Subject: beginner's quadcopter with a camera

We sell hobby toys under our own brand and have them made under contract. For next season we need a radio-controlled toy quadcopter with a built-in camera, for people who have never flown one. We plan on 50,000 a year.

It should weigh 70 g ready to fly and hover for 6 minutes on one 3.7 V lithium cell, drawing no more than 12 W. It must still climb at the end of the charge. It carries nothing but its camera, which records 1280 x 720 video on a microSD card that the user can pull out by hand. Our 2.4 GHz handset must control it at 50 m.

The owner charges the cell outside the craft, on our USB lead, which has a two-pole connector of 2.0 mm pitch. Getting at the cell must take no tools.

It will be flown in living rooms and in calm air outdoors, and it will hit things. A flat wall must not reach the blades from the side. If a blade is held, all motors must stop within half a second. It should land flat from table height, 0.85 m, and fly again. A beginner must be able to tell front from back in poor light.

It ships fully assembled in a carton that measures 270 x 270 x 80 mm inside, packing included. Owners should be able to change a propeller or whatever shields it with a small screwdriver. Our repair desk must be able to change a motor without soldering.

The designer's answer:

**What six minutes and 70 g ask for**

1. **Design weight.** My mass budget comes to 80 g, not 70: shells and door 24, motors 11, motor frames 5, rotors 9, guards and legs 10, cell 10, electronics 4, camera 5, screws 2. I size everything for 80 g, so each rotor lifts 0.2 N in hover. A flat fall from 0.85 m brings 0.08 x 9.81 x 0.85 = 0.67 J.

2. **Large, slow propellers.** The carton leaves about 250 mm once packing is in. I put the rotors on a 114 mm square with 105 mm propellers, which leaves 9 mm between neighbouring discs. One rotor's ideal hover power is 0.2^1.5 / √(2 x 1.2 x 0.0087) = 0.6 W. Propellers of half the diameter need twice that, and the 12 W would not hold.

3. **Geared, not direct.** A 105 mm propeller takes about 2.3 mN·m at 4,700 rpm in hover. A 7 x 16 mm coreless motor gives 0.69 mN·m per ampere and stalls at 3 A, or 2.1 mN·m, so it cannot turn that propeller directly. One spur stage of 11 and 53 teeth, module 0.3, gives 4.8 to 1 on 9.6 mm centres. The rotor then has 3.3 mN·m continuous and 6.9 peak. Like-handed rotors sit on the diagonals so that their torques cancel. This takes two motors of each hand.

4. **The cell.** A 380 mAh pouch at 3.2 A, using 85 % of its charge, lasts 0.38 x 0.85 / 3.2 = 0.10 h. Starting all four motors takes about 9.8 A. The cell allows 19 A and its connector 15 A, each for 10 s.

**A camera and a cell in one belly**

5. **The camera hangs on the battery door.** The cell is 33 mm long and the camera housing 27 mm. End to end they need 60 mm, and the body is 56 mm across at the waist. So the camera goes under the cell, where it covers most of the hatch. I therefore screw it to the door, which is also the cell's tray. The door swings down 60 degrees by hand on a 2.4 mm bar and shuts on a moulded U spring. The connector halves lie on the cell and come out with it.

6. **Two loop legs.** They splay 34 degrees and stand about 70 mm apart, which keeps the camera 17 mm off the floor. They are nylon (PA6), for toughness.

**Holding gears in line inside a thin shell**

7. **One frame per drive.** If the two ABS shells held the bearings and the motor, moulding scatter would go straight into the 9.6 mm gear centres. A PA6 frame instead holds two bronze bushes, 20.7 mm apart over their outer faces, and the motor's sleeve. The shells locate and clamp it.

8. **Shells.** The upper is 0.9 mm thick and the lower mostly 1 mm. Opposite outer screws are 186 mm apart, and the shells may shrink differently over that length. The locating seats there are slotted 0.3 mm along the arm, so they centre each rotor pod sideways only.

9. **Rotor.** A 1.46 mm hardened stainless shaft runs in 1.5 mm bushes. An acetal gear is pressed on below and a nylon hexagon above. The hexagon drives the propeller; one screw keeps it on.

**Walls, fingers and blocked blades**

10. **Guards.** Each polypropylene (PP) bow reaches 63.6 mm from its rotor axis; the blades reach 52.5 mm. A flat wall meets the bow first. The spokes are slender to save mass. With a bow above the blades and spokes 2.7 mm under their tips, I estimate that 1 N would close that gap. So the spokes slope down, and the bow lies 50.6 - 44 = 6.6 mm below their roots: a level push bends them down, away from the blades, whose tips pass 13 mm above them. This has two costs. Upside down, the craft rests on its propeller hubs, and a camera lens that sees more than about 48 degrees across shows the bows in the picture's upper corners.

11. **Stall cut-off.** Each motor's current is measured. If one draws over 1.4 times what a free rotor takes at that throttle and voltage for 0.3 s, all four lose power. A fixed 2 A limit would not do: I expect a warm blocked motor to draw as little as 1.7 A.

**Leads, lamps and radio**

12. Two motor wires and two lamp wires run down each arm. Slotted ribs hold them below the seam while the upper shell goes on. Motors, lamps, switch and camera plug into the flight board. Front lamps are green and rear lamps red. From steeply above the arms hide them, so two more, green ahead and red behind, stand on the flight board 30 mm apart and look out through the roof. The aerial is a plain wire of about a quarter wave at 2.4 GHz.

**Making it, at 50,000 a year**

- **Shells, door, camera housing, lens bezel:** ABS, injection moulded. Vents, hooks and slots are shaped so that core and cavity form them without slides.
- **Motor frames, pinions, propeller seats, legs:** PA6, moulded.
- **Main gears:** acetal, moulded, with a blind bore that sets the end play.
- **Propellers and guards:** PP, moulded. Propellers need two moulds, one per hand.
- **Lamp lenses:** clear polystyrene, moulded.
- **Rotor shafts:** cut from wire, ends reduced in one blow, knurled, hardened and ground.
- **Flight board:** four-layer FR4, all parts on top.
- **Bought:** motors, bushes, cell, connectors, LEDs, switch, camera module, card, and 27 tapping screws of 1.4 mm.

**Putting it together**

1. Press the bushes into the frame and the seat on the shaft. Pass the shaft through and press on the gear. Press the pinion on the motor and the motor into its sleeve.
2. Fit lenses, lamps, switch and door to the lower shell. Screw the camera to the door and snap in the cell.
3. Set in the four drives, screw down the board and plug in the leads.
4. With the switch off, join the cell's connector and slide it in under the board.
5. Close the upper shell: eleven screws from below, four from above.
6. Fit the guards, then the propellers, then snap in the legs.

A propeller comes off with one screw, and its guard with one more. For a motor, the repair desk removes 23 screws, lifts the upper shell, unplugs the motor and presses it out.

**Against the brief**

- **70 g:** missed; about 80 g by the budget. Will the buyer accept that, and what the changes below add?
- **6 minutes, 12 W:** 6.0 minutes and 3.22 x 3.7 = 11.9 W in hover, by estimate; full throttle takes 5.3 x 3.7 = 20 W. One gram more already takes hover past 12 W. To be tested.
- **Climb at the end of the charge:** missed by the more cautious of two estimates, and the largest risk. One estimate gives thrust of 1.2 times the weight at that point. A more cautious one gives 65 g of lift in all, which would not leave the ground. Thrust must be measured on the first article. It needs stronger motors: by the cautious figure, even hovering takes 80 / 65 = 1.23 times the lift. They add mass, so they must also waste less power than the present ones, or hover passes 12 W and falls short of 6 minutes.
- **Camera and card:** 1280 x 720 is met. Pulling the card by hand is to be tested: it stands 3 mm out, but only 3.8 mm below the belly, which is tight for a fingertip. If it can't be gripped there, the slot must go lower in the camera housing.
- **50 m range:** to be tested with the buyer's own handset, whose radio protocol I still have to ask for.
- **Cell out without tools, USB lead:** the first is met, by the hand latch. The second is open: the cell's plug has two poles at 2.0 mm pitch, as the lead's has, but it is a BT2.0, and other families of that pitch don't mate with it. The buyer must tell me the lead's type and polarity.
- **Flat wall:** to be tested. The bow meets the wall first while the craft leans up to 30 degrees toward it, and a level push bends the guard down. If the craft leans away by more than 7 degrees, the push lifts the guard instead: at 15 degrees, 1 N presses across the spokes with sin 8° = 0.14 N, which by estimate takes 1 to 3 mm of the 13. How hard a knock the guard takes, with the craft leaning as in flight, is to be tested. A finger can pass over the bow, and between the spokes; against that the toy needs the quicker, braked cut-off below, and the carton and the leaflet warn owners to keep hands away.
- **Stop within half a second:** missed; power is cut after 0.3 s by design, and the free rotors then coast down, by estimate still at 2,500 rpm at half a second. To be tested once the firmware is written; the current reading is good for a threshold, not a measurement. The board must brake the motors, and act sooner than 0.3 s, which may bring false stops.
- **Fall from 0.85 m:** to be tested; a flat landing may bend the legs. Whether they take the 0.67 J without staying bent, and before the camera touches the floor, must be worked out first; if they don't, they need a thicker section.
- **Front from back:** met, by lamp colour: from the side and from below by the lamps under the arms, and from steeply above by the two in the roof. The propellers' colours help, orange in front and white behind.
- **Carton:** met; 241 x 241 x 65 mm over guards, legs and propellers. Inside 270 x 270 x 80 mm that leaves 14.5 mm at each side and 7.5 mm above and below for packing.
- **Propeller and guard by screwdriver, motor without solder:** met.

The model that follows still lacks the stronger motors and the brakes; I won't release it until both are in.

design.py (build123d, millimetres) builds the pieces and their assembly, and ends with product, the parts list, where each made piece names the folder of its shop programs. Its other words: bodies: what moves as one, the first standing still; joins: how the copies of a body hold; joints: a tree, each at 0 in the pose drawn; after: joints that move first; holds_by: the pair that keeps a setting, or hand, or load; lifted: off the floor for this move; stops: copies that meet at the end of a range; couples: gears, screws, belts and cables; cables: drawn only; order: each copy with the way it comes from, and how far; show: about six seconds of the product at work; limbs: a latch, tab or flap that bends as part of its piece; yearly: how many are made in a year; spec: the ratings, loads, sizes and flows of such a product; drives: what moves each axis; tools: tool points with their payload; balances: it walks, flies, swims or balances. Part 1 of 2:

FILE: design.py
"""Toy camera quadcopter: moulded X-shaped body, four geared coreless drives, belly camera."""
import math
from functools import cache

from build123d import *


# Layout. The camera looks along -y. In an arm, u runs outward from the rotor axis and v across.
PITCH = 114  # between neighbouring rotors
ARM = PITCH / math.sqrt(2)
ARM_NAMES = ("front left", "front right", "rear right", "rear left")
ARM_ANGLES = (225, 315, 45, 135)
HANDS = (1, -1, 1, -1)
BLADE_ANGLES = (347, 313, 288, 14)
WALL, ROOF, STOUT = 0.9, 0.9, 1.3  # of bosses, the arms' bottoms and the door; of the upper shell; of what stands free and carries load
SKIN = 1  # of the rest of the lower shell, and of the camera
DRAFT, SHUT_DRAFT = 0.6, 3  # of walls; of edges along which a mould's halves shut on each other
LEAD_IN = 0.3
ROOT_R, CORNER_R = 0.5, 1  # inside the shells: at the roots of ribs and leg sockets; round the belly and under the ridges

# Tapping screws for plastics, and their bosses
SCREW_D, SCREW_HEAD, SCREW_HEAD_H = 1.4, 2.7, 1.16
SHORT, LONG = 4, 6
PILOT, CLEARANCE, COUNTERBORE = 1.1, 1.6, 2.9
COARSE, COARSE_WELL = 1.8, 3.1  # hole to ISO 273 coarse, and the head's room, for the shell screws far out on the arms
BOSS, WIDE_BOSS, NECK = 3, COUNTERBORE + 2 * WALL, CLEARANCE + 2 * WALL
TIP_ROOM = 0.6

# Body
SEAM_HIGH, SEAM_LOW = 44.3, 41.5  # the seam's height at the waist and at the pods
SEAM_FROM, SEAM_TO = 40, 70.5  # the radii between which it falls
WAIST = 28.2  # half width between two arms
BELLY = 30.5
FLOOR = BELLY + WALL  # of the door
POD_R, POD_BOTTOM, POD_TOP, POD_MOUTH = 11.5, 32.3, 48.5, 8.5
NOSE = (WAIST / math.sqrt(2) - ARM, WAIST / math.sqrt(2))
# Sections of half an arm, from the centre out: u of the ridge or keel, u and v of the seam, z of the ridge or keel,
# three poles as parts of the width and of the height, and the weight of the middle one.
UPPER = (
    (-ARM, *NOSE, 58.6, (0.25, 0), (0.6, 0.27), (0.88, 0.64), 1),
    (-69.5, -54.7, 15, 57.9, (0.3, 0.1), (0.61, 0.35), (0.9, 0.67), 1),
    (-58.1, -47.8, 11.2, 56.1, (0.34, 0.19), (0.63, 0.42), (0.92, 0.69), 1),
    (-44, -38, 8.4, 54, (0.33, 0.18), (0.65, 0.39), (0.94, 0.68), 1),
    (-31, -29, 7.4, 51.6, (0.33, 0.15), (0.68, 0.34), (0.96, 0.66), 1),
    (-23, -23, 7.1, 50.3, (0.33, 0.12), (0.7, 0.28), (0.97, 0.62), 1),
    (-18.5, -18.5, 7.1, 52, (0.35, 0.05), (0.6, 0.35), (0.93, 0.62), 1),
    (-14.5, -14.5, 7.4, 53.7, (0.55, 0), (0.7, 0.25), (0.88, 0.6), 1),
    (-9.5, -9.5, 8.4, 54.7, (0.65, 0), (0.68, 0.2), (0.87, 0.6), 1),
    (-4.5, -4.5, 10.5, 54.7, (0.55, 0), (0.66, 0.34), (0.98, 0.57), 1),
    (0, 0, POD_R, 54.5, (0.42, 0), (0.82, 0.3), (0.99, 0.55), 1))
LOWER = (
    (-ARM, *NOSE, 24, (0.45, 0), (0.85, 0), (0.97, 0.59), 1),
    (-69.5, -54.7, 15, 24.5, (0.36, 0), (0.72, 0), (0.95, 0.58), 1),
    (-58.1, -47.8, 11.2, 27, (0.3, 0), (0.66, 0.14), (0.96, 0.58), 1),
    (-47.5, -42.5, 9.4, 32.6, (0.35, 0), (0.7, 0.2), (0.93, 0.62), 1),
    (-37, -35, 8, 35.3, (0.4, 0), (0.75, 0.15), (0.94, 0.6), 1),
    (-23, -23, 7.1, 35.3, (0.45, 0), (0.8, 0.13), (0.96, 0.6), 1),
    (-15.5, -15.5, 7.3, 35.2, (0.45, 0), (0.8, 0.14), (0.97, 0.58), 1),
    (-9.5, -9.5, 8.4, 32.2, (0.5, 0), (0.82, 0.12), (0.96, 0.52), 1.2),
    (-4.5, -4.5, 10.5, 28, (0.65, 0), (0.96, 0), (0.985, 0.4), 2.5),
    (0, 0, POD_R, 26.5, (0.7, 0), (0.98, 0), (0.988, 0.35), 3.5))
GROOVE_AT, GROOVE_U, GROOVE_SWEEP, GROOVE_W, GROOVE_DEPTH = 15.8, -44.5, 16, 0.4, 0.15  # panel lines round the arm roots
BULKHEAD_U, BULKHEAD_TOP = -46, 36.3
LAP_IN, LAP_T, LAP_DEPTH, LAP_END = 0.65, 0.75, 0.8, -25  # the upper shell's lip lies in a rebate of the lower, from each waist out to this u
FORK_U, FORK_V, FORK_TOP, FORK_SLOT, FORK_DEPTH = -19, -3.6, 41, 1.2, 3  # slotted ribs grip the leads below the seam, away from the arm's screw
HOOD_U = -4.4  # the motor tower's open front
TOWER_U, TOWER_SEAT, TOWER_TOP, TOWER_BOSS = -15.1, 53, 54, 4.4
COOLING_D, COOLING_V = 1.8, 2.6
EAR_U, EAR_D, EAR_BOTTOM, EAR_POST, EAR_TOP, EAR_SPIGOT = 12.5, 4.2, 38.3, 2.8, 45.8, 0.6
EAR_FLOAT = 0.3  # each post's seat is slotted by this along its arm: it centres the pod sideways, and lets the two shells shrink differently
KEYHOLE_R = 5.3
FOOT_R, FOOT_BOTTOM, FOOT_BAR, FOOT_W, FOOT_WINDOW = 9.9, 27.1, 2.1, 13.2, 7
VENT_U, VENT_PITCH, VENT_W, VENT_TOP, VENT_HEIGHTS = -41.7, 3.5, 1.7, 40.9, (3.9, 3.5, 3, 2.5)
ARM_SCREW_U, ARM_SCREW_V, ARM_SCREW_SEAT = -21.6, 4.9, 39.4  # on the sides that face the nose and the tail
NOSE_SCREW_Y, NOSE_SCREW_SEAT, NOSE_BOSS_TOP, NOSE_WELL = -25.5, 39.7, 42.8, 3.4
SIDE_SCREW_X, SIDE_SCREW_SEAT = 20.3, 41.7  # from the belly, at both side waists
LENS_U, LENS_L, LENS_W, LENS_SEAT, LENS_DEPTH, LENS_WALL = -28.9, 15.4, 6, 36.8, 3.5, 0.85
STUB_X, STUB_ROOM = 7.2, 1.8  # the lens is gated on its rim; a hole at each end of its seat takes the stub
LED_D, LED_FLANGE, LED_SEAT = 3, 1, 39.3

# Drive
MODULE, PINION_TEETH, GEAR_TEETH, SHIFT, DEDENDUM, BACKLASH = 0.3, 11, 53, 0.3, 1.4, 0.06
MOTOR_U = -MODULE * (PINION_TEETH + GEAR_TEETH) / 2
RATIO = GEAR_TEETH / PINION_TEETH
MOTOR_D, MOTOR_L, MOTOR_SHAFT, MOTOR_SHAFT_L, MOTOR_NOSE, MOTOR_Z = 7, 16, 1, 5, 2.5, 35.6
MOTOR_KNURL = 1.08  # over the ridges on the motor's shaft
PINION_Z, PINION_L, PINION_BORE = 30.7, 3.7, 0.99
GEAR_Z, GEAR_W, GEAR_WEB, GEAR_HUB, GEAR_HOLES, GEAR_HOLE_D, GEAR_HOLE_R = 32.3, 1.5, 0.8, 3.4, 6, 2.9, 4.3
SHAFT_D, SHAFT_BOTTOM, SHAFT_TOP = 1.46, 31.6, 58.8  # runs in bushes of 1.5
KNURL_BLANK, KNURL_L, KNURL_BORE = 1.3, 2.9, 1.24  # knurling raises the shaft's ends to 1.45 at most, so that they pass the bushes
BUSH_BORE, BUSH_D, BUSH_L, BUSH_PROUD = 1.5, 2.5, 2, 0.2
PRESS, PLAY = 0.05, 0.1
MOTOR_PRESS, CRUSH = 0.09, 0.2  # damp and heat widen the nylon sleeve by 0.08; the three ribs spring it out of round, and keep their grip
END_PLAY = 0.55  # damp and heat lengthen the tube by 0.2, and the pieces scatter by 0.3
SEAT_AF, SEAT_TOP = 3.3, 62.5
GATE_FLAT = 1.35  # from the seat's axis: one corner of the hexagon is cut back, so that the gate's stub clears the propeller

# Motor frame
DECK, DECK_T, RING_R = 39.5, 1.5, 10.15
FOOT_ANGLE, LEDGE_ANGLE = 25, 120  # where the two shells clamp the ring
TUBE_D, TUBE_BOTTOM, TUBE_TOP = 3.7, 35.4, 55.7
CUP_R, CUP_TOP, FRAME_WALL = 5.3, 52.3, 0.62
SLEEVE_TOP, MOTOR_GRIP, PIN_D, FRAME_DRAFT = 44.5, 3, 1.5, 1
EYE_R, EYE_ANGLE, COLUMN_TOP = 7.7, 103, 47.8

# Propeller
HUB_BOTTOM, HUB_STEP, HUB_TOP, HUB_D, STEM_D, HUB_RECESS = 56, 60.3, 65, 8, 5.4, 4.4
TIP_R, ROOT_ANGLE, BLADE_T, BLADE_EDGE = 52.4, 42, 0.8, 0.7  # the edges are as thick as the thinnest wall that fills
# Sections: radius, then y and z of the leading and of the trailing edge, and the camber
BLADE = ((0, 3, 64.1, -14, 56, 1.7), (13, 3.4, 64, -11.7, 57.1, 1.4), (26, 3.7, 63.5, -9, 58.5, 1), (39, 3.9, 62.8, -6.4, 59.5, 0.7), (53, 4, 61.7, -3.6, 60, 0.4))

# Guard
GUARD_R, GUARD_Z, GUARD_ANGLE, GUARD_D, GUARD_END_D = 62, 44, 55.8, 3.3, 2.4
SPOKE_ANGLE, SPOKE_D, SPOKE_SLOT = 50, 2.8, 1.1
SPOKE = ((6.6, 50.6), (61.6, GUARD_Z))  # r and z of the root and of the end, which is lower, so that a knock bends the spoke away from the blades
SHOE_IN, SHOE_OUT, SHOE_BOTTOM, SHOE_TOP, EYE_D, COLLAR_D, PEG_L = 5.8, 8, 48.9, 52.4, 4.3, 2.8, 3

# Leg: x, y and z of its middle line, from the belly to the middle of the runner
LEG = ((17.6, 16.2, 32), (19.1, 16.6, 27), (22.6, 19.4, 20.7), (28.4, 24.6, 14), (31.6, 26.2, 10), (33.9, 25.1, 5.6), (35.2, 20.3, 2.3),
       (35.2, 14, 2.7), (35, 7, 3.6), (34.9, 0, 3.9))
LEG_D, LEG_SLOT, LEG_WEB, LEG_SPLAY = 4.3, 2, 0.8, 34
SLOT_DEEP_Z, SLOT_SHALLOW_Z = 10, 24  # between these heights the slot grows shallow, as the bending moment rises
TAB_X, TAB_Y, TAB_W, TAB_T, TAB_L, TAB_SLOT, TAB_BARB = 17.6, 16.25, 3.2, 4.2, 5.4, 1, 0.5

# Camera
CAMERA_FRONT, CAMERA_HALF, CAMERA_BOTTOM, CAMERA_WIDEST = -16.6, 12.1, 17, 26.2
CAMERA_BACK, CAMERA_SPLIT = 10.7, 27.9
CAMERA_FACE, CHEEK_X, CHEEK_Z, CHEEK_DEPTH, SLIT_X, SLIT_W, SLIT_Z = 1.6, 7.1, 21.4, 0.6, 9, 1.3, 22.3
LENS_Z, BEZEL_D, BEZEL_L, BARREL_D = 23.9, 9.7, 1.8, 5.4
CAMERA_SCREW_X, CAMERA_SCREW_Y, CAMERA_SCREW_SEAT, CAMERA_BOSS_TOP, BLISTER_Z = 9.4, -8, 24, 25.2, 19.8
MODULE_W, MODULE_FRONT, MODULE_Z, MODULE_T, MODULE_RIBS = 19, -4.2, 24.6, 0.8, (-1, 7)
CARD = (11, 15, 0.8)  # microSD
CARD_PROUD = 3  # for finger and thumb
CARD_Y = CAMERA_BACK + CARD_PROUD - CARD[1]
LEAD_HOLE = (4.2, 10.1, -14.9, -11.5)  # x and y of the hole that the camera's plug goes through

# Battery and its door, which is a walled tray
CELL, CELL_BOARD, CELL_PLAY = (20, 33, 7.5), 3, 0.25  # a 752030 pouch, with its protection board at one end
HINGE_Y, HINGE_BAR, HINGE_HALF, LUG_W = -21.2, 2.4, 3.2, 3
HINGE_Z = BELLY + STOUT + HINGE_BAR / 2 + PLAY
SADDLE_R = HINGE_Z - BELLY
POCKET_FRONT = HINGE_Y + SADDLE_R + PLAY
POCKET_BACK, POCKET_HALF = POCKET_FRONT + CELL[1] + 2 * CELL_PLAY, CELL[0] / 2 + CELL_PLAY
CELL_Y, CELL_TOP = (POCKET_FRONT + POCKET_BACK) / 2, FLOOR + CELL[2]
DOOR_FRONT, DOOR_BACK, DOOR_HALF, DOOR_GAP, DOOR_OPEN = POCKET_FRONT - 1.15, POCKET_BACK + 1.1, POCKET_HALF + 0.95, 0.2, 60
HATCH_HALF, RIM_W, RIM_TOP = DOOR_HALF + 0.3, 1.2, 32.6
TRAY_POST, TRAY_SIDE, TRAY_FRONT, TRAY_RAIL = 44.3, 39.7, 36, 34.4  # z of the walls' tops: at the wings, beside the cell, before it, and where it is gripped
POST_BEVEL = 0.6  # at the top of the posts' front corners
WING_R, WING_W = 8, 1.8  # the open door's wings lie on the hatch's rim, from this far behind the hinge
CLIP_Y, CLIP_L, CLIP = 0, 5, 0.5  # two barbs over the cell's round edges
LATCH_W, LATCH_T, LATCH_TOP, LATCH_GAP, BARB, LATCH_BEND = 6, 1.1, 43.2, 1.2, 0.7, 6.5  # bent so far, the tab meets the inner leg's foot
LATCH_CROWN, LATCH_R, LATCH_TAB = 1.4, 0.5, 1.9  # the bend's thickness and inside radius; the outer leg's thickness at the barb and tab
LATCH_FRONT = POCKET_BACK + 0.2
LATCH_OUTER, LATCH_UNDER = LATCH_FRONT + LATCH_T + LATCH_GAP, LATCH_TOP - LATCH_CROWN
LATCH_BACK = LATCH_OUTER + LATCH_TAB
CATCH_Y = LATCH_BACK + 0.4
SWITCH, SWITCH_LEVER, SWITCH_PINS = (9, 3.5, 3.5), 3, 2.5  # MSK-12D19
SWITCH_Y, SWITCH_Z, SWITCH_TRAVEL, SWITCH_LIP, SLOT_Y = 22.1, 36, 2, 0.8, 25.1
FINGER_T = 1

# Flight board and its plugs
BOARD_W, BOARD_L, BOARD_R, BOARD_T, BOARD_Z, BOARD_POST_X = 32, 35, 2, 0.8, 45.3, 13.6
GATE_X, GATE_D = 17.1, 1.8  # the lower shell is filled through this stub beside the board
SMALL_PITCH, MOTOR_PITCH, BATTERY_PITCH = 1.25, 1.2, 2  # Molex PicoBlade, Molex Pico-EZmate, BT2.0
MOTOR_SOCKET, LAMP_SOCKET, SWITCH_SOCKET, CAMERA_SOCKET = (12.6, 6.2), (11.5, 12.4), (4, 13), (5, -13)
PIGTAIL, PIGTAIL_HOLE = ((-3.9, -1.2), (-3.9, 1.2)), 1.2  # the battery socket's two wires, plus and minus
CONNECTOR_Y = 11  # the battery's plug and socket lie across the cell, and come out of the bay with it
AERIAL = (-7, 16)
ROOF_LAMPS, ROOF_LAMP_RISE, ROOF_LAMP_PLAY = ((-0.5, -15), (-0.5, 15)), 4.8, 0.8  # green ahead and red behind; they stand on spacers and look out through the roof
FOAM, FOAM_AT = (10, 8, BOARD_Z - CELL_TOP), (0, -8)  # as the shut door squeezes it, by 29 % from 9

CUT, COMMON = Mode.SUBTRACT, Mode.INTERSECT


def post(d, z0, z1, draft=DRAFT):
    """A round boss or core pin that is d across at z1 and widens toward z0."""
    grow = abs(z1 - z0) * math.tan(math.radians(draft))
    plane = Plane((0, 0, z0), x_dir=(1, 0, 0), z_dir=(0, 0, z1 - z0))
    return Solid.make_cone(d / 2 + grow, d / 2, abs(z1 - z0), plane) if draft else Solid.make_cylinder(d / 2, abs(z1 - z0), plane)


def funnel(d, z, way):
    """The lead-in of a bore whose mouth at z looks up (1) or down (-1)."""
    return Solid.make_cone(d / 2 + LEAD_IN, d / 2 - 0.1, LEAD_IN + 0.1, Plane((0, 0, z), x_dir=(1, 0, 0), z_dir=(0, 0, -way)))


def rib(x0, x1, y0, y1, z0, z1, draft=DRAFT):
    """A rib or block with these sides at z1, which widens toward z0."""
    grow = abs(z1 - z0) * math.tan(math.radians(draft))
    (x0, x1), (y0, y1) = sorted((x0, x1)), sorted((y0, y1))
    if not draft:
        return Solid.make_box(x1 - x0, y1 - y0, abs(z1 - z0), Plane((x0, y0, min(z0, z1))))
    rings = [Wire.make_polygon([(x0 - g, y0 - g, z), (x1 + g, y0 - g, z), (x1 + g, y1 + g, z), (x0 - g, y1 + g, z)]) for g, z in ((grow, z0), (0, z1))]
    return Solid.make_loft(rings, ruled=True)


def block(x0, x1, y0, y1, z0, z1):
    return rib(x0, x1, y0, y1, z0, z1, 0)


def turned(*points):
    """A solid of revolution about z, from its corners (r, z)."""
    return Solid.revolve(Face(Wire.make_polygon([(r, 0, z) for r, z in points])), 360, Axis.Z)


def arms():
    """The four arms' frames: origin on the rotor axis, x (u) outward, y (v) across."""
    return [Rot(0, 0, a) * Pos(ARM, 0, 0) for a in ARM_ANGLES]


def seam_height(r):
    return SEAM_HIGH + (SEAM_LOW - SEAM_HIGH) * min(max((r - SEAM_FROM) / (SEAM_TO - SEAM_FROM), 0), 1)


def between(rows, count):
    """Rows at even steps along the seam, on curves through the given rows that never overshoot them."""
    flat = [(*r[:4], *r[4], *r[5], *r[6], r[7]) for r in rows]
    steps = [math.dist(a[1:3], b[1:3]) for a, b in zip(flat, flat[1:])]
    rates = [[(q - p) / h for p, q in zip(a, b)] for a, b, h in zip(flat, flat[1:], steps)]
    first = [rates[0][0], math.sqrt(0.5), -math.sqrt(0.5), 0, *rates[0][4:]]
    inner = [[2 * p * q / (p + q) if p * q > 0 else 0 for p, q in zip(a, b)] for a, b in zip(rates, rates[1:])]
    slopes, out = [first, *inner, [1, 1] + [0] * 9], []
    for i in range(count):
        s, k = sum(steps) * i / (count - 1), 0
        while k < len(steps) - 1 and s > steps[k]:
            s, k = s - steps[k], k + 1
        t, h = s / steps[k], steps[k]
        out.append([(1 + 2 * t) * (1 - t) ** 2 * a + t * (1 - t) ** 2 * h * p + t * t * (3 - 2 * t) * b + t * t * (t - 1) * h * q
                    for a, b, p, q in zip(flat[k], flat[k + 1], slopes[k], slopes[k + 1])])
    return out


def flank(row, level, count):
    """Points at even steps on one section, from the ridge or keel through the seam and straight on to the level."""
    u0, u1, v1, z0, *poles, weight = row
    z1 = seam_height(math.hypot(ARM + u1, v1))
    poles = [Vector(u0 + (u1 - u0) * f, v1 * f, z0 + (z1 - z0) * h) for f, h in [(0, 0), *zip(poles[::2], poles[1::2]), (1, 1)]]
    curve, way = Edge.make_bezier(*poles, weights=[1, 1, weight, 1, 1]), (poles[4] - poles[3]).normalized()
    length = curve.length
    whole = length + (level - z1) / way.Z
    return [curve @ (s / length) if s < length else poles[4] + way * (s - length) for s in (whole * k / (count - 1) for k in range(count))]


def lofted(grid):
    """The face of half an arm, through its sections; it meets the next arm and the pod without a crease."""
    rails, across = [], Vector(1, -1, 0).normalized()
    for j, points in enumerate(zip(*grid)):
        along = (grid[0][min(j + 1, len(grid[0]) - 1)] - grid[0][max(j - 1, 0)])
        along = Vector(1, 1, 0).normalized() if j == 0 else along.normalized()
        step = points[1] - points[0]
        start = across * step.dot(across) + along * (step.dot(along) if j < len(grid[0]) - 1 else 0)
        end = Vector((points[-1] - points[-2]).X, 0, 0)
        rails.append(Wire([Edge.make_spline(list(points), [start, end], parameters=list(range(len(grid))), scale=False)]))
    return Shell.make_loft(rails).faces()[0]


@cache
def half_arm(rows, depth=0):
    """Half an arm's face, or the face that lies so deep under it."""
    side = 1 if rows[0][3] > SEAM_HIGH else -1
    level = SEAM_LOW - 1 if side > 0 else SEAM_HIGH + 1
    grid = [flank(row, level, 9 if side > 0 else 13) for row in between(rows, 25)]
    if not depth:
        return lofted(grid)
    outer, sunk = half_arm(rows), []
    turn = math.copysign(depth, -side * outer.normal_at(grid[0][0]).Z)
    for i, points in enumerate(grid):
        steps = [outer.normal_at(p) * turn for p in points]
        way = (points[-1] - points[-2]).normalized()
        ridge = Vector(steps[0].X, 0, steps[0].Z)
        mitre, run_on = ridge * (depth / ridge.length) ** 2 - steps[0], way * ((-steps[-1].Z - side * depth / 3) / way.Z)
        last = len(points) - 1
        moved = [p + d + mitre * (1 - j / last) ** 3 + run_on * (j / last) ** 3 for j, (p, d) in enumerate(zip(points, steps))]
        if i == 0:
            moved = [Vector((p.X + p.Y - ARM) / 2, (p.X + p.Y + ARM) / 2, p.Z) for p in moved]
            moved[0] = Vector(-ARM, 0, moved[0].Z)
        sunk.append([Vector(0, p.Y, p.Z) for p in moved] if i == len(grid) - 1 else moved)
    return lofted(sunk)


@cache
def hull(rows, depth=0):
    """One arm's quarter of the upper or lower body, as a solid that runs on past the seam; with a depth, the room inside it."""
    half = half_arm(rows, depth)
    pod = Face.revolve(half.edges().sort_by(Axis.X)[-1], -180, Axis.Z)
    root = min(half.edges(), key=lambda e: abs((e @ 0.5).X + ARM - (e @ 0.5).Y))
    crown, rim = sorted((root @ 0, root @ 1), key=lambda p: p.Y)
    middle = Vector(crown.X, 0, rim.Z)
    side = Face(Wire([root, Edge.make_line(rim, middle), Edge.make_line(middle, crown)]))
    skin = Shell([half, half.mirror(Plane.XZ), pod, side, side.mirror(Plane.XZ)])
    lid = Face(Wire([e for e in skin.edges() if abs((e @ 0.5).Z - rim.Z) < 0.001]))
    return Solid(Shell([*skin.faces(), lid]))


def four(quarter):
    """The front left quarter in its place, and its three mirror images."""
    left = quarter.moved(arms()[0])
    right = left.mirror(Plane.YZ)
    return [left, right, right.mirror(Plane.XZ), left.mirror(Plane.XZ)]


@cache
def whole(rows, depth):
    with BuildPart() as body:
        add(four(hull(rows, depth)))
    return body.part


def under_seam():
    return turned((0, 0), (140, 0), (140, SEAM_LOW), (SEAM_TO, SEAM_LOW), (SEAM_FROM, SEAM_HIGH), (0, SEAM_HIGH))


def in_arm(solid):
    """A solid that stands round the centre, as an arm sees it."""
    return solid.moved(Pos(-ARM, 0) * Rot(0, 0, 180))


def arm_screws():
    return [place * Pos(ARM_SCREW_U, hand * ARM_SCREW_V) for place, hand in zip(arms(), HANDS)]


def side_screws():
    return [Rot(0, 0, a) * Pos(SIDE_SCREW_X, 0) for a in (0, 180)]


def lap(play, width):
    """Two bands that follow an arm's seam on the inside, and stand up from below it: the lip, or with play its rebate."""
    seam = [Vector(row[1], row[2]) for row in between(UPPER, 49)]
    seam = Edge.make_spline([p for p in seam[2:] if p.X < LAP_END])
    stations = [k / 16 for k in range(17)]

    def ring(z, *depths):
        outer, inner = ([seam @ t + (seam % t).cross(Vector(0, 0, 1)) * depth + Vector(0, 0, z) for t in stations] for depth in depths)
        return Wire([Edge.make_spline(outer), Edge.make_line(outer[-1], inner[-1]), Edge.make_spline(inner[::-1]), Edge.make_line(inner[0], outer[0])])

    stations = stations if play else [0.005, *stations[1:-1], 0.995]
    band = Solid.make_loft([ring(SEAM_LOW, LAP_IN - play / 2, LAP_IN + width - 0.03), ring(POD_TOP + 2, LAP_IN - play / 2, LAP_IN + width + 0.09)], ruled=True)
    band = band.cut(in_arm(under_seam()).moved(Pos(0, 0, -LAP_DEPTH - play))).solid()
    return [band, band.mirror(Plane.XZ)]


def eyes():
    return [Rot(0, 0, a) * Pos(EYE_R, 0) for a in (0, EYE_ANGLE, -EYE_ANGLE)]


@cache
def vents():
    """An arm's vents: the frame of each in the middle of the wall (y outward), its half width, sill and top."""
    found = []
    for k, height in enumerate(VENT_HEIGHTS):
        u, z = VENT_U + k * VENT_PITCH, VENT_TOP - height / 2
        a, b = (half_arm(LOWER, WALL / 2).find_intersection_points(Axis((u + s, 0, z), (0, 1, 0)))[0][0] for s in (-0.5, 0.5))
        turn = math.degrees(math.atan2(b.Y - a.Y, b.X - a.X))
        found += [(Pos(u, side * (a.Y + b.Y) / 2) * Rot(0, 0, side * turn + 90 * (1 - side)), VENT_W / 2, VENT_TOP - height, VENT_TOP) for side in (1, -1)]
    return found


def switch_slot():
    return Pos(0, SLOT_Y), SWITCH_TRAVEL / 2 + 1.5, SWITCH_Z - 1.3, SWITCH_Z + SWITCH_LIP + 1.3


def window(place, half, sill, top):
    """An opening in a leaning wall: its outer part is open downward and its inner part upward, so that it needs no slide."""
    with BuildPart() as opening:
        with BuildSketch(Plane.YZ):
            Polygon((0, sill), (0, sill - 1.5), (3, sill - 1.5), (3, top), (0, top), (0, top + 1.5), (-2.2, top + 1.5), (-2.2, sill), align=None)
        extrude(amount=half, both=True)
    return opening.part.moved(place)


def keyhole(r, z0, z1):
    """The pod's narrow end round the pinion."""
    with BuildPart() as end:
        with BuildSketch(Plane.XY.offset(z0)):
            SlotCenterPoint((MOTOR_U / 2 - 1, 0), (MOTOR_U, 0), 2 * r)
        extrude(amount=z1 - z0, taper=-1)
    return end.part


def ring_clamps():
    return [Rot(0, 0, s * a) for a in (FOOT_ANGLE, LEDGE_ANGLE) for s in (1, -1)]


def upper_arm():
    half, ring_top = FINGER_T / 2, DECK + DECK_T
    with BuildPart() as room:  # with its bosses, and the ribs that keep the frame's ring and the motor down
        add(hull(UPPER, ROOF))
        with Locations(*ring_clamps()):
            add(rib(RING_R - 1, POD_R + 1, -half, half, POD_TOP + 2, ring_top), mode=CUT)
        add(rib(MOTOR_U - MOTOR_D / 2, MOTOR_U - MOTOR_D / 4, -half, half, 56, MOTOR_Z + MOTOR_L + PLAY), mode=CUT)
        with Locations((ARM_SCREW_U, ARM_SCREW_V)):
            add([post(BOSS, 52, SEAM_LOW - 2), rib(-0.9, 0.9, 0, 4, 52, SEAM_LOW - 2)], mode=CUT)
        with Locations((TOWER_U, 0)):
            add(post(TOWER_BOSS, 56, TOWER_SEAT - 1), mode=CUT)
        fillet(room.edges().filter_by(lambda e: abs(e.center().Y) < 0.01 and e.center().Z > POD_TOP).sort_by(SortBy.LENGTH)[-1], CORNER_R)
    with BuildPart() as groove:
        with Locations(Pos(-ARM, 0) * Rot(0, 0, -45)):
            add(block(GROOVE_AT - GROOVE_W / 2, 36, GROOVE_AT - GROOVE_W / 2, 36, SEAM_LOW, 60))
            add(block(GROOVE_AT + GROOVE_W / 2, 37, GROOVE_AT + GROOVE_W / 2, 37, SEAM_LOW, 60), mode=CUT)
        add(hull(UPPER, GROOVE_DEPTH), mode=CUT)
    with BuildPart() as arm:
        add(hull(UPPER))
        add(rib(POD_R - 2.5, EAR_U, -0.8, 0.8, SEAM_LOW - 0.5, EAR_TOP - 0.4))
        with Locations((TOWER_U, 0)):
            add(post(TOWER_BOSS - 0.2, 50, TOWER_TOP))
        add(groove.part, mode=CUT)
        add(room.part, mode=CUT)
        add([in_arm(under_seam()), pod_mouth()], mode=CUT)
        with Locations((EAR_U, 0)):
            r, tip = EAR_POST / 2, SEAM_LOW - EAR_SPIGOT
            add(turned((0, tip), (r - 0.2, tip), (r, tip + 0.2), (r, SEAM_LOW), (r - 0.05, EAR_TOP - 0.3), (r - 0.35, EAR_TOP), (0, EAR_TOP)))
            add(post(PILOT, SEAM_LOW - 1, EAR_BOTTOM + LONG + TIP_ROOM, 0), mode=CUT)
        with Locations((MOTOR_U, COOLING_V), (MOTOR_U, -COOLING_V)):
            add(post(COOLING_D, 51, 56, 0), mode=CUT)
        with Locations((TOWER_U, 0)):
            add([post(COUNTERBORE, 56, TOWER_SEAT), post(CLEARANCE, 50, 56, 0), post(BOSS + 0.4, 50, TOWER_SEAT - 1)], mode=CUT)
        with Locations((ARM_SCREW_U, ARM_SCREW_V)):
            add(post(PILOT, SEAM_LOW, ARM_SCREW_SEAT + LONG + TIP_ROOM, 0), mode=CUT)
        with Locations(*ring_clamps()):
            add(rib(RING_R - 1, RING_R + 0.1, -half, half, SEAM_LOW, ring_top))
        add([band & hull(UPPER, ROOF / 2) for band in lap(0, LAP_T)])
    return arm.part


def make_upper_shell():
    half, bar = FINGER_T / 2, HINGE_Z + HINGE_BAR / 2 + PLAY
    with BuildPart() as inside:  # the nose and side bosses, and the fingers that keep the door's hinge and the switch down
        with Locations((0, NOSE_SCREW_Y)):
            add([post(BOSS, 58, NOSE_BOSS_TOP), rib(-0.9, 0.9, -4, 0, 58, SEAM_HIGH)])
        with Locations(*side_screws()):
            add(post(BOSS, 58, SEAM_HIGH))
        with Locations((0, HINGE_Y)):
            add([rib(-half, half, NOSE_SCREW_Y - HINGE_Y, 0, 58, NOSE_BOSS_TOP + 0.5), rib(-half, half, -1.2, 1.6, 58, bar), rib(0.6 - HINGE_HALF, HINGE_HALF - 0.6, -half, half, 58, bar)])
        with Locations((0, SWITCH_Y - 1.1)):
            add(rib(-1.5, 1.5, -half, half, 58, SWITCH_Z + SWITCH[2] / 2 + 0.05))
        add(whole(UPPER, ROOF / 2) + block(-9, 9, -WAIST + 1, WAIST - 1, 20, SEAM_HIGH - 1), mode=COMMON)
        with Locations((0, NOSE_SCREW_Y)):
            add(post(PILOT, NOSE_SCREW_SEAT, NOSE_SCREW_SEAT + LONG + TIP_ROOM, 0), mode=CUT)
        with Locations(*side_screws()):
            add(post(PILOT, SIDE_SCREW_SEAT, SIDE_SCREW_SEAT + LONG + TIP_ROOM, 0), mode=CUT)
    with BuildPart() as shell:
        add(four(upper_arm()))
        add(inside.part)
        with Locations(*ROOF_LAMPS):
            add(post(LED_D + ROOF_LAMP_PLAY, 50, 60), mode=CUT)
    return shell.part


def above_pod():
    """The room over the pod's flat top, before the tower."""
    return rib(HOOD_U, 14, -14, 14, 60, POD_TOP, 3)


def pod_mouth():
    """The opening through which the motor frame stands up, with the tower's open front. Its rounds widen downward, as the core forms them."""
    with BuildPart() as mouth:
        add(post(2 * POD_MOUTH + 0.05, SEAM_LOW + 2, POD_TOP + 1))
        add(block(HOOD_U - 9, HOOD_U + 1.2, -12, 12, SEAM_LOW, 60), mode=CUT)
        add(above_pod())
        add(post(2 * CUP_R + 0.7, POD_TOP - 1, TOWER_TOP + 1))
        with Locations(*eyes()):
            add(post(BOSS + 0.35, SEAM_LOW + 3, POD_TOP + 1))
    return mouth.part


def lamp_dome(less):
    """The lamp lens's outside, or with less its inside; the rim lies on z = 0."""
    r, depth, band = LENS_W / 2 - less, LENS_DEPTH - less, 1.4
    with BuildPart() as dome:
        with BuildSketch(Plane.XZ):
            with BuildLine():
                Polyline((0, -depth), (0, 0), (r, 0), (r, -band))
                EllipticalCenterArc((0, -band), r, depth - band, start_angle=270, arc_size=90)
            make_face()
        revolve(axis=Axis.Z)
        scale(by=((LENS_L / 2 - less) / r, 1, 1), about=(0, 0, 0))
    return dome.part


def oval(length, width, z0, z1):
    return Solid.extrude(Face(Wire.make_ellipse(length / 2, width / 2, Plane.XY.offset(z0))), (0, 0, z1 - z0))


def stub_holes():
    return [Pos(LENS_U + s * STUB_X, 0) for s in (1, -1)]


def foot_rounds():
    """The foot's inside and outside, each as a full round."""
    return (turned((0, FOOT_BOTTOM), (FOOT_R - STOUT, FOOT_BOTTOM), (FOOT_R - STOUT + 0.15, DECK), (0, DECK)),
            turned((0, FOOT_BOTTOM), (FOOT_R, FOOT_BOTTOM), (FOOT_R + 0.05, POD_BOTTOM), (FOOT_R + 0.9, POD_BOTTOM), (FOOT_R + 0.9, DECK), (0, DECK)))


def foot():
    """The curved strap under a pod that shields the gear; its posts go on inside as the frame's seat."""
    inner, outer = foot_rounds()
    with BuildPart() as strap:
        add(outer)
        add(inner, mode=CUT)
        with BuildSketch(Plane.YZ.offset(FOOT_R - 3.7)):
            with BuildLine():
                half, window = FOOT_W / 2, FOOT_WINDOW / 2
                Polyline((window + 0.1, DECK + 1), (window, FOOT_BOTTOM + FOOT_BAR), (-window, FOOT_BOTTOM + FOOT_BAR), (-window - 0.1, DECK + 1), (-window - 1.1, DECK + 1),
                         (-window - 1.2, POD_BOTTOM + 2), (-half, POD_BOTTOM + 1), (-half, POD_BOTTOM), (-half + 0.1, FOOT_BOTTOM), (half - 0.1, FOOT_BOTTOM), (half, POD_BOTTOM),
                         (half, POD_BOTTOM + 1), (window + 1.2, POD_BOTTOM + 2), (window + 1.1, DECK + 1), close=True)
            make_face()
            fillet(vertices().filter_by_position(Axis.Y, 0, POD_BOTTOM - 1), 1.1)
        extrude(amount=POD_R + 1, mode=COMMON)
    return strap.part


def door_opening():
    """The hatch, with a notch for the latch; the tongue under the hinge stays."""
    with BuildPart() as opening:
        add(block(-HATCH_HALF, HATCH_HALF, HINGE_Y - 1.5, DOOR_BACK + DOOR_GAP, BELLY - 1, FLOOR + 0.5))
        add(block(-LATCH_W / 2 - DOOR_GAP, LATCH_W / 2 + DOOR_GAP, 0, CATCH_Y, BELLY - 1, FLOOR + 0.5))
        add(block(DOOR_GAP - HINGE_HALF, HINGE_HALF - DOOR_GAP, -30, HINGE_Y, BELLY - 2, FLOOR + 1), mode=CUT)
    return opening.part


def saddle():
    """The round seat of the door's hinge bar, open upward."""
    with BuildPart() as seat:
        with BuildSketch(Plane.YZ):
            with Locations((HINGE_Y, HINGE_Z)):
                Circle(SADDLE_R - 0.05)
                Rectangle(2, 2.2, align=(Align.MAX, Align.MAX))
            with Locations((HINGE_Y, HINGE_Z + PLAY / 2)):
                Circle(HINGE_BAR / 2 + PLAY, mode=CUT)
            Polygon((HINGE_Y - 1.9, BELLY + WALL / 2), (0, BELLY - 3), (0, HINGE_Z), (HINGE_Y - 1.9, HINGE_Z), align=None, mode=COMMON)
        extrude(amount=HINGE_HALF - DOOR_GAP, both=True)
    return seat.part


def rib_root(u, side):
    """The round in which one face of a rib across an arm meets half of the wall. It is sunk a little into both."""
    wall, face, sections = half_arm(LOWER, SKIN).moved(Pos(0, 0, WALL - SKIN)), Vector(side, 0, 0), []
    for angle in map(math.radians, range(0, 97, 8)):
        way = Vector(side * math.tan(math.radians(DRAFT)) * math.cos(angle), math.sin(angle), -math.cos(angle))
        corner, normal = wall.find_intersection_points(Axis((u + side * SKIN / 2, 0.001, FORK_TOP), way))[0]
        inward = (Vector(normal.X, normal.Y * bool(angle), normal.Z) * -normal.dot(way)).normalized()
        corner, middle = corner - Vector(0, 0.001, 0), (inward + face) / (1 + inward.dot(face))
        centre = corner + middle * (ROOT_R - 0.02)
        toe, hollow, top = (centre - ray.normalized() * ROOT_R for ray in (inward, middle, face))
        sections.append(Wire([Edge.make_three_point_arc(toe, hollow, top), *Wire.make_polygon([top, corner - middle * 0.2, toe], close=False).edges()]))
    return Solid.make_loft(sections)


def fork(u, *slots, across=0):
    """A rib from the arm's side wall, with a slot for each pair of leads; as a bulkhead it runs on across, up to that height."""
    with BuildPart() as comb:
        add([rib_root(u, side) for side in (1, -1)])
        mirror(about=Plane.XZ)
        add(rib(u - SKIN / 2, u + SKIN / 2, -14, 14, 29, FORK_TOP))
        add([block(u - 2, u + 2, -15, 15, FORK_TOP, POD_TOP), rib(u - 2, u + 2, max(slots) + 2, 16, FORK_TOP + 1, across or 28)], mode=CUT)
        with Locations(*[(u, v) for v in slots]):
            add(rib(-2, 2, -FORK_SLOT / 2, FORK_SLOT / 2, FORK_TOP + 1, FORK_TOP - FORK_DEPTH, 1), mode=CUT)
    return comb.part


def lower_arm():
    top = SEAM_HIGH + 2
    with BuildPart() as room:  # with the bosses, seats and ribs that stand in it
        add(hull(LOWER, SKIN).moved(Pos(0, 0, WALL - SKIN)))
        add(keyhole(KEYHOLE_R - SKIN, POD_BOTTOM - 1, 38))
        add(block(-ARM - 1, -40, -35, 35, 0, BELLY + SKIN), mode=CUT)
        fillet(room.faces().filter_by(Plane.XY).sort_by_distance((-ARM, 0, FLOOR))[0].edges().filter_by(GeomType.BSPLINE), CORNER_R)
        walls = room.part.shell()
        add(leg_socket().moved(arms()[2].inverse() * leg_sockets()[0]), mode=CUT)
        sides = room.faces(Select.LAST).filter_by(GeomType.PLANE).filter_by(lambda face: abs(face.normal_at().Z) < 0.1)
        fillet(sides.edges().filter_by(lambda edge: walls.distance_to(edge @ 0.5) < 0.001), ROOT_R)
        add([fork(BULKHEAD_U, FORK_V, 0, across=BULKHEAD_TOP), fork(FORK_U, FORK_V)], mode=CUT)
        with Locations((ARM_SCREW_U, ARM_SCREW_V)):
            add([post(WIDE_BOSS, 33, ARM_SCREW_SEAT + WALL), post(NECK, ARM_SCREW_SEAT, top), rib(-1.4, 1.4, 0, 4, 33, top)], mode=CUT)
        with Locations((LENS_U, 0)):
            add([oval(LENS_L + PLAY + 2 * SKIN, LENS_W + PLAY + 2 * SKIN, 33, LENS_SEAT + SKIN), post(LED_D + PLAY + 2 * WALL, LENS_SEAT, LED_SEAT)], mode=CUT)
        add(rib(FOOT_R + 0.3, POD_R, -1.3, 1.3, 31, DECK), mode=CUT)
        add(rib(TOWER_U - 1.6, MOTOR_U - KEYHOLE_R + SKIN - 0.25, -1.2, 1.2, 31, DECK), mode=CUT)
        with Locations(Rot(0, 0, LEDGE_ANGLE), Rot(0, 0, -LEDGE_ANGLE)):
            add(rib(RING_R - 1, POD_R + 1, -WALL / 2, WALL / 2, 31, DECK), mode=CUT)
    with BuildPart() as groove:
        with BuildSketch(Plane.XY.offset(BELLY + 0.3)):
            line = [(GROOVE_U - abs(v) * math.tan(math.radians(GROOVE_SWEEP)), v) for v in (-13, 0, 13)]
            Polygon(*[(u + GROOVE_W / 2, v) for u, v in line], *[(u - GROOVE_W / 2, v) for u, v in line[::-1]], align=None)
        extrude(amount=SEAM_HIGH - BELLY)
        add(hull(LOWER, GROOVE_DEPTH), mode=CUT)
    with BuildPart() as arm:
        add(hull(LOWER))
        add(keyhole(KEYHOLE_R, POD_BOTTOM - 0.5, 38))
        add(groove.part, mode=CUT)
        add(room.part, mode=CUT)
        add(in_arm(turned((0, BELLY), (45, BELLY), (45, POD_BOTTOM), (120, POD_BOTTOM), (120, SEAM_LOW), (SEAM_TO, SEAM_LOW), (SEAM_FROM, SEAM_HIGH), (0, SEAM_HIGH))), mode=COMMON)
        add(foot())
        with Locations((TOWER_U, 0)):
            add(turned((0, DECK), (PIN_D / 2, DECK), (PIN_D / 2, DECK + 1.7), (PIN_D / 2 - LEAD_IN, DECK + 2), (0, DECK + 2)))
        with Locations((EAR_U, 0)):
            add(post(EAR_D, SEAM_LOW, EAR_BOTTOM))
            add([post(COARSE_WELL, POD_BOTTOM - 1, EAR_BOTTOM), post(COARSE, EAR_BOTTOM - 1, top, 0)], mode=CUT)
        with BuildSketch(Plane.XY.offset(SEAM_LOW - EAR_SPIGOT)):
            with Locations((EAR_U, 0)):
                SlotCenterToCenter(EAR_FLOAT, EAR_POST + PLAY)
        extrude(amount=2 * EAR_SPIGOT, mode=CUT)
        with Locations((LENS_U, 0)):
            add([oval(LENS_L + PLAY, LENS_W + PLAY, 32, LENS_SEAT), post(LED_D + PLAY, LENS_SEAT - 1, LED_SEAT + 1, 0)], mode=CUT)
        with Locations(*stub_holes()):
            add(post(STUB_ROOM, LED_SEAT, LENS_SEAT), mode=CUT)
        with Locations((ARM_SCREW_U, ARM_SCREW_V)):
            add([post(COUNTERBORE, 32, ARM_SCREW_SEAT), post(COARSE, 38, top, 0)], mode=CUT)
        add([window(*vent) for vent in vents()], mode=CUT)
        add(lap(PLAY, 2 * LAP_T), mode=CUT)
    return arm.part


def leg_sockets():
    return [Rot(0, 0, a) * Pos(TAB_X, s * TAB_Y) for a in (0, 180) for s in (1, -1)]


def wall_block(x0, x1, half, z0, z1):
    """A block along x with these sides at z1, which widens down to z0. Its faces are true planes, which take a fillet."""
    grow = (z1 - z0) * math.tan(math.radians(DRAFT))
    foot, top = ([(x0 - g, -half - g, z), (x1 + g, -half - g, z), (x1 + g, half + g, z), (x0 - g, half + g, z)] for g, z in ((grow, z0), (0, z1)))
    sides = [(foot[k - 1], foot[k], top[k], top[k - 1]) for k in range(4)]
    return Solid(Shell([Face(Wire.make_polygon(corners)) for corners in (foot, top, *sides)]))


def leg_socket():
    """A socket's walls; their top slopes like the barbs that catch on it. Webs tie it to the body's side and to the hatch's rim."""
    x, y, deep = (TAB_T + PLAY) / 2 + STOUT, (TAB_W + PLAY) / 2 + STOUT, BELLY + WALL / 2
    with BuildPart() as socket:
        add(wall_block(-x, x, y, deep, BELLY + 2 * TAB_L))
        split(bisect_by=Plane((-TAB_T / 2, 0, BELLY + TAB_L), z_dir=Vector(0, 1, 0).cross(leg_pull())), keep=Keep.TOP)
        add([wall_block(x - 0.5, 15, STOUT / 2, deep, BELLY + TAB_L + 2), wall_block(HATCH_HALF + RIM_W / 2 - TAB_X, 0.5 - x, STOUT / 2, deep, RIM_TOP + 1.5)])
    return socket.part

def make_lower_shell():
    half, front, seat, deep = SWITCH[0] / 2 + PLAY, SWITCH_Y - SWITCH[1] / 2 - PLAY, SWITCH_Z - SWITCH[2] / 2, BELLY + WALL / 2
    with BuildPart() as inside:  # nose and side bosses, the hinge's cheeks, switch pocket and hatch rim
        with Locations((0, NOSE_SCREW_Y)):
            add([post(NOSE_WELL + 2 * WALL, deep, NOSE_SCREW_SEAT + WALL), post(NECK, NOSE_SCREW_SEAT, NOSE_BOSS_TOP), rib(-1.4, 1.4, -5, 0, deep, NOSE_BOSS_TOP)])
        with Locations(*side_screws()):
            add([post(WIDE_BOSS + 0.25, deep, SIDE_SCREW_SEAT + WALL, 0.5), post(NECK, SIDE_SCREW_SEAT, SEAM_HIGH), rib(BOARD_POST_X - SIDE_SCREW_X, 0, -SKIN / 2, SKIN / 2, deep, TRAY_SIDE)])
        for s in (1, -1):
            add(rib(s * (HINGE_HALF - DOOR_GAP - 0.1), s * (HINGE_HALF - DOOR_GAP - STOUT), HINGE_Y - HINGE_BAR / 2 - 2 * PLAY, NOSE_SCREW_Y, deep, HINGE_Z + 3))
            add([rib(s * half, s * (half + SKIN), front - 0.9, 30, deep, SWITCH_Z + 0.8), rib(s * (half - 0.9), s * (half + 0.5), front - 0.5, 30, deep, seat),
                 rib(s * (half - 1), s * (half + 0.5), front - 0.85, front, deep, seat + SWITCH_LIP)])
            add(rib(s * (HATCH_HALF + 0.05), s * (HATCH_HALF + RIM_W), -30, DOOR_BACK + 1, deep, RIM_TOP, 1))
        add(whole(LOWER, WALL / 2), mode=COMMON)
    with BuildPart() as shell:
        add(four(lower_arm()))
        add(inside.part)
        with Locations((BOARD_POST_X, 0), (-BOARD_POST_X, 0)):
            add(post(BOSS, deep, BOARD_Z))
            add(post(PILOT - 0.05, BOARD_Z + 0.1, BOARD_Z + BOARD_T - SHORT - TIP_ROOM), mode=CUT)
        with Locations((GATE_X, 0)):
            add(post(GATE_D, deep, BOARD_Z))
        add([door_opening(), window(*switch_slot())], mode=CUT)
        add(saddle())
        with Locations((0, NOSE_SCREW_Y)):
            add([post(NOSE_WELL, 29, NOSE_SCREW_SEAT), post(CLEARANCE, 38, SEAM_HIGH, 0)], mode=CUT)
        with Locations(*side_screws()):
            add([post(COUNTERBORE + 0.2, 29, SIDE_SCREW_SEAT, 0.5), post(CLEARANCE, 38, SEAM_HIGH, 0)], mode=CUT)
        with Locations(*leg_sockets()):
            add(rib(-(TAB_T + PLAY) / 2, (TAB_T + PLAY) / 2, -(TAB_W + PLAY) / 2, (TAB_W + PLAY) / 2, BELLY + 2 * TAB_L, BELLY), mode=CUT)
    return shell.part


def make_lamp_lens():
    with BuildPart() as lens:
        add(lamp_dome(0))
        add(lamp_dome(LENS_WALL), mode=CUT)
    return lens.part


def make_motor_frame():
    sleeve = MOTOR_D / 2 + FRAME_WALL
    with BuildPart() as frame:
        add([post(2 * RING_R, DECK, DECK + DECK_T, 0), post(2 * CUP_R, DECK, CUP_TOP)])
        add([post(2 * (CUP_R - FRAME_WALL - 0.13), CUP_TOP + 0.1, DECK - 0.1), turned((CUP_R + 0.3, DECK), (RING_R - 0.85, DECK), (RING_R - 0.75, 42), (CUP_R + 0.2, 42))], mode=CUT)
        add(turned((0, TUBE_BOTTOM), (TUBE_D / 2 + 0.14, TUBE_BOTTOM), (TUBE_D / 2 + 0.22, DECK), (TUBE_D / 2, TUBE_TOP), (0, TUBE_TOP)))
        with Locations(*[Rot(0, 0, a) for a in (0, EYE_ANGLE, 180, -EYE_ANGLE)]):
            add(rib(1, CUP_R - 0.4, -FRAME_WALL / 2, FRAME_WALL / 2, DECK, CUP_TOP - 0.5, 0.7))
        with Locations(*eyes()):
            add([post(BOSS - 0.1, DECK, COLUMN_TOP, FRAME_DRAFT), rib(CUP_R - EYE_R - 0.3, 0, -0.4, 0.4, DECK, COLUMN_TOP - 1, FRAME_DRAFT), block(0, RING_R - EYE_R - 0.3, -1, 1, DECK, DECK + DECK_T)])
        with Locations((MOTOR_U, 0)):
            add(turned((0, MOTOR_Z - 0.8), (sleeve, MOTOR_Z - 0.8), (sleeve + 0.18, DECK), (sleeve + 0.09, SLEEVE_TOP), (0, SLEEVE_TOP)))
        add(rib(-CUP_R - 1.2, 0.55 - CUP_R, -2.2, 2.2, DECK, SLEEVE_TOP, FRAME_DRAFT))
        with Locations((TOWER_U, 0)):
            add([post(2 * SCREW_D, DECK, TOWER_SEAT - 1, FRAME_DRAFT), rib(0, 2.5, -1.1, 1.1, DECK, SLEEVE_TOP, FRAME_DRAFT)])
            add([post(PILOT, TOWER_SEAT, DECK, 0), post(PIN_D + 0.1, DECK - 0.01, TOWER_SEAT - SHORT - 2), funnel(PIN_D + 0.1, DECK, -1)], mode=CUT)
        with Locations((MOTOR_U, 0)):
            add([post(MOTOR_D - MOTOR_PRESS, MOTOR_Z, MOTOR_Z + MOTOR_GRIP, 0), post(MOTOR_D - MOTOR_PRESS, TOWER_TOP, MOTOR_Z + MOTOR_GRIP, FRAME_DRAFT), post(4.6, MOTOR_Z - 2, MOTOR_Z + 1, 0)], mode=CUT)
            with PolarLocations(0, 3, 60):  # crush ribs carry the grip on up the drafted sleeve
                add(block((MOTOR_D - CRUSH) / 2, MOTOR_D / 2 + 0.3, -0.4, 0.4, MOTOR_Z + MOTOR_GRIP + 2, SLEEVE_TOP - 0.5))
        add(turned((0, TUBE_BOTTOM), (BUSH_BORE / 2 + 0.2, TUBE_BOTTOM), (BUSH_BORE / 2 + 0.12, DECK), (BUSH_BORE / 2 + 0.34, TUBE_TOP), (0, TUBE_TOP)), mode=CUT)
        add([post(BUSH_D - PRESS, z, z + way * (BUSH_L - BUSH_PROUD), 0) for z, way in ((TUBE_BOTTOM, 1), (TUBE_TOP, -1))], mode=CUT)
        with Locations(eyes()[0]):
            add([post(PILOT, DECK - 1, COLUMN_TOP + 1, 0), funnel(PILOT - 0.2, COLUMN_TOP, 1)], mode=CUT)
        with Locations(*eyes()[1:]):
            add([post(PIN_D + 0.02, COLUMN_TOP + 1, DECK - 1, 0.7), funnel(PIN_D, COLUMN_TOP, 1)], mode=CUT)
    return frame.part


def teeth(count, shift):
    """A spur gear's outline, involute at 20 degrees, with a tooth on +x."""
    pitch, angle = MODULE * count / 2, math.radians(20)
    base, tip, root = pitch * math.cos(angle), pitch + MODULE * (1 + shift), pitch - MODULE * (DEDENDUM - shift)
    involute = lambda a: math.tan(a) - a
    thick = MODULE * (math.pi / 2 + 2 * shift * math.tan(angle)) - BACKLASH
    half = lambda r: thick / (2 * pitch) + involute(angle) - involute(math.acos(min(base / r, 1)))
    at = lambda r, a: (r * math.cos(a), r * math.sin(a), 0)
    start, step, edges = max(base, root), 2 * math.pi / count, []
    for a in (k * step for k in range(count)):
        for s in (-1, 1):
            edges.append(Edge.make_three_point_arc(*[at(r, a + s * half(r)) for r in (start, (start + tip) / 2, tip)]))
            if start > root:
                edges.append(Edge.make_line(at(root, a + s * half(root)), at(start, a + s * half(start))))
        edges += [Edge.make_line(at(tip, a - half(tip)), at(tip, a + half(tip))), Edge.make_line(at(root, a + half(root)), at(root, a + step - half(root)))]
    return Face(Wire(edges))


def make_main_gear():
    """Its bore is blind: it is pressed on until the shaft meets the floor, which sets the end play."""
    hub_top = TUBE_BOTTOM - BUSH_PROUD - END_PLAY
    with BuildPart() as gear:
        extrude(teeth(GEAR_TEETH, -SHIFT).moved(Pos(0, 0, GEAR_Z)), GEAR_W, dir=(0, 0, 1))
        add(post(MODULE * GEAR_TEETH - 2.8, GEAR_Z + GEAR_WEB, hub_top, 0), mode=CUT)
        add([post(GEAR_HUB, GEAR_Z, hub_top), post(GEAR_HUB - 0.05, GEAR_Z, SHAFT_BOTTOM - GEAR_WEB, 2)])
        with PolarLocations(GEAR_HOLE_R, GEAR_HOLES):
            add(post(GEAR_HOLE_D, SHAFT_BOTTOM, hub_top, 0), mode=CUT)
        add([post(KNURL_BORE, SHAFT_BOTTOM, hub_top, 0), funnel(KNURL_BORE - 0.2, hub_top, 1)], mode=CUT)
    return gear.part


def make_pinion():
    with BuildPart() as pinion:
        extrude(teeth(PINION_TEETH, SHIFT), PINION_L, dir=(0, 0, 1))
        add([post(PINION_BORE, 0, PINION_L, 0), funnel(MOTOR_SHAFT - 0.3, PINION_L, 1)], mode=CUT)
    return pinion.part


def make_rotor_shaft():
    with BuildPart() as shaft:  # both ends are knurled, for the gear and the propeller seat; they are drawn as the plain blank
        add([post(KNURL_BLANK, 0, SHAFT_TOP - SHAFT_BOTTOM, 0), post(SHAFT_D, KNURL_L, SHAFT_TOP - SHAFT_BOTTOM - KNURL_L, 0)])
        ends = shaft.edges().filter_by(GeomType.CIRCLE).sort_by(Axis.Z)
        chamfer([ends[0], ends[-1]], 0.1)
    return shaft.part


def make_propeller_seat():
    """The hexagon turns the propeller; the screw, tight in the thread that it forms, only keeps it on."""
    bottom = TUBE_TOP + BUSH_PROUD
    with BuildPart() as seat:
        with BuildSketch(Plane.XY.offset(bottom)):
            RegularPolygon(SEAT_AF / 2 + 0.04, 6, major_radius=False)
        extrude(amount=SEAT_TOP - bottom, taper=0.55)
        add(rib(-2, 2, GATE_FLAT, 3, SEAT_TOP + 1, bottom), mode=CUT)
        chamfer(seat.faces().sort_by(Axis.Z)[-1].edges(), 0.25)
        add([post(KNURL_BORE, bottom, SHAFT_TOP, 0), post(PILOT, bottom, SEAT_TOP, 0), funnel(KNURL_BORE - 0.2, bottom, -1)], mode=CUT)
    return seat.part


def camber(row, lift=0.0, edge=0.0):
    """Three points on a blade section: the leading edge, the middle and the trailing edge, lifted off the mean line."""
    r, y0, z0, y1, z1, bow = row
    slope = math.hypot(1, (z0 - z1) / (y0 - y1))
    return [(r, y0, z0 + edge * slope), (r, (y0 + y1) / 2, (z0 + z1) / 2 + bow + lift * slope), (r, y1, z1 + edge * slope)]


def blade():
    sections = []
    for row in BLADE:
        thick = BLADE_T + (BLADE_EDGE - BLADE_T) * row[0] / BLADE[-1][0]  # thins toward the tip
        over, under = camber(row, thick / 2, BLADE_EDGE / 2), camber(row, -thick / 2, -BLADE_EDGE / 2)
        sections.append(Wire([Edge.make_spline(over), Edge.make_line(over[2], under[2]), Edge.make_spline(under[::-1]), Edge.make_line(under[0], over[0])]))
    with BuildPart() as one:
        add(Solid.make_loft(sections))
        with BuildSketch(Plane.XY.offset(HUB_BOTTOM - 2)):
            root = math.tan(math.radians(ROOT_ANGLE))
            Polygon((1, 4.6), (1, -root), (20, -20 * root), (TIP_R, -20 * root), (TIP_R, 4.6), align=None)
            fillet(vertices().group_by(Axis.X)[-1].sort_by(Axis.Y)[-1], 4.5)
        extrude(amount=15, mode=COMMON)
    return one.part


@cache
def make_propeller_ccw():
    with BuildPart() as propeller:
        with BuildSketch(Plane.XZ):
            Polygon((0, HUB_BOTTOM), (STEM_D / 2, HUB_BOTTOM), (STEM_D / 2 + 0.05, HUB_STEP), (HUB_D / 2 - 0.05, HUB_STEP), (HUB_D / 2, HUB_STEP + 1.5), (HUB_D / 2, HUB_TOP), (0, HUB_TOP), align=None)
            fillet(vertices().group_by(Axis.Y)[-1].sort_by(Axis.X)[-1], 0.4)
        revolve(axis=Axis.Z)
        one = blade()
        add([one.rotate(Axis.Z, angle) for angle in (0, 120, 240)])
        with BuildSketch(Plane.XY.offset(SEAT_TOP)):
            RegularPolygon(SEAT_AF / 2 + 0.04, 6, major_radius=False)
        extrude(amount=HUB_BOTTOM - SEAT_TOP - 0.5, taper=-0.55, mode=CUT)
        add([post(HUB_RECESS, HUB_TOP + 1, SEAT_TOP + WALL, 2), post(CLEARANCE, SEAT_TOP - 1, HUB_TOP, 0)], mode=CUT)
    return propeller.part


def make_propeller_cw():
    with BuildPart() as propeller:
        add(make_propeller_ccw())
        mirror(about=Plane.XZ, mode=Mode.REPLACE)
    return propeller.part


def channel(d, slot, filled=0):
    """A round rod's section, cored out from below to an even wall, or with a part of that depth filled; the origin is its middle."""
    lip = -math.sqrt(d * d - slot * slot) / 2
    level = lip * filled
    floor = slot / 2 + (lip - level) * math.tan(math.radians(3))
    sides = [Edge.make_line((s * slot / 2, lip), (s * floor, level)) for s in (1, -1)]
    bottom = Edge.make_three_point_arc((floor, level), (0, level + (0.9 - 0.6 * filled) * floor), (-floor, level))
    return Wire([Edge.make_three_point_arc((-slot / 2, lip), (0, d / 2), (slot / 2, lip)), sides[0], bottom, sides[1]])


def spoke():
    root, end = (Vector(r, 0, z) for r, z in SPOKE)
    start = Plane(root, x_dir=(0, 1, 0), z_dir=end - root)
    return Solid.extrude(Face(channel(SPOKE_D, SPOKE_SLOT)).moved(Location(start)), end - root)


def guard_arc():
    section = Plane((GUARD_R, 0, GUARD_Z), x_dir=(1, 0, 0), z_dir=(0, 1, 0))
    with BuildPart() as arc:
        add(Solid.make_loft([Wire.make_circle((GUARD_D - (GUARD_D - GUARD_END_D) * (k / 6) ** 2) / 2, section).rotate(Axis.Z, GUARD_ANGLE * k / 6) for k in range(-6, 7)]))
        fillet([edge for end in arc.faces().sort_by(SortBy.AREA)[:2] for edge in end.edges()], 0.9)
    return arc.part
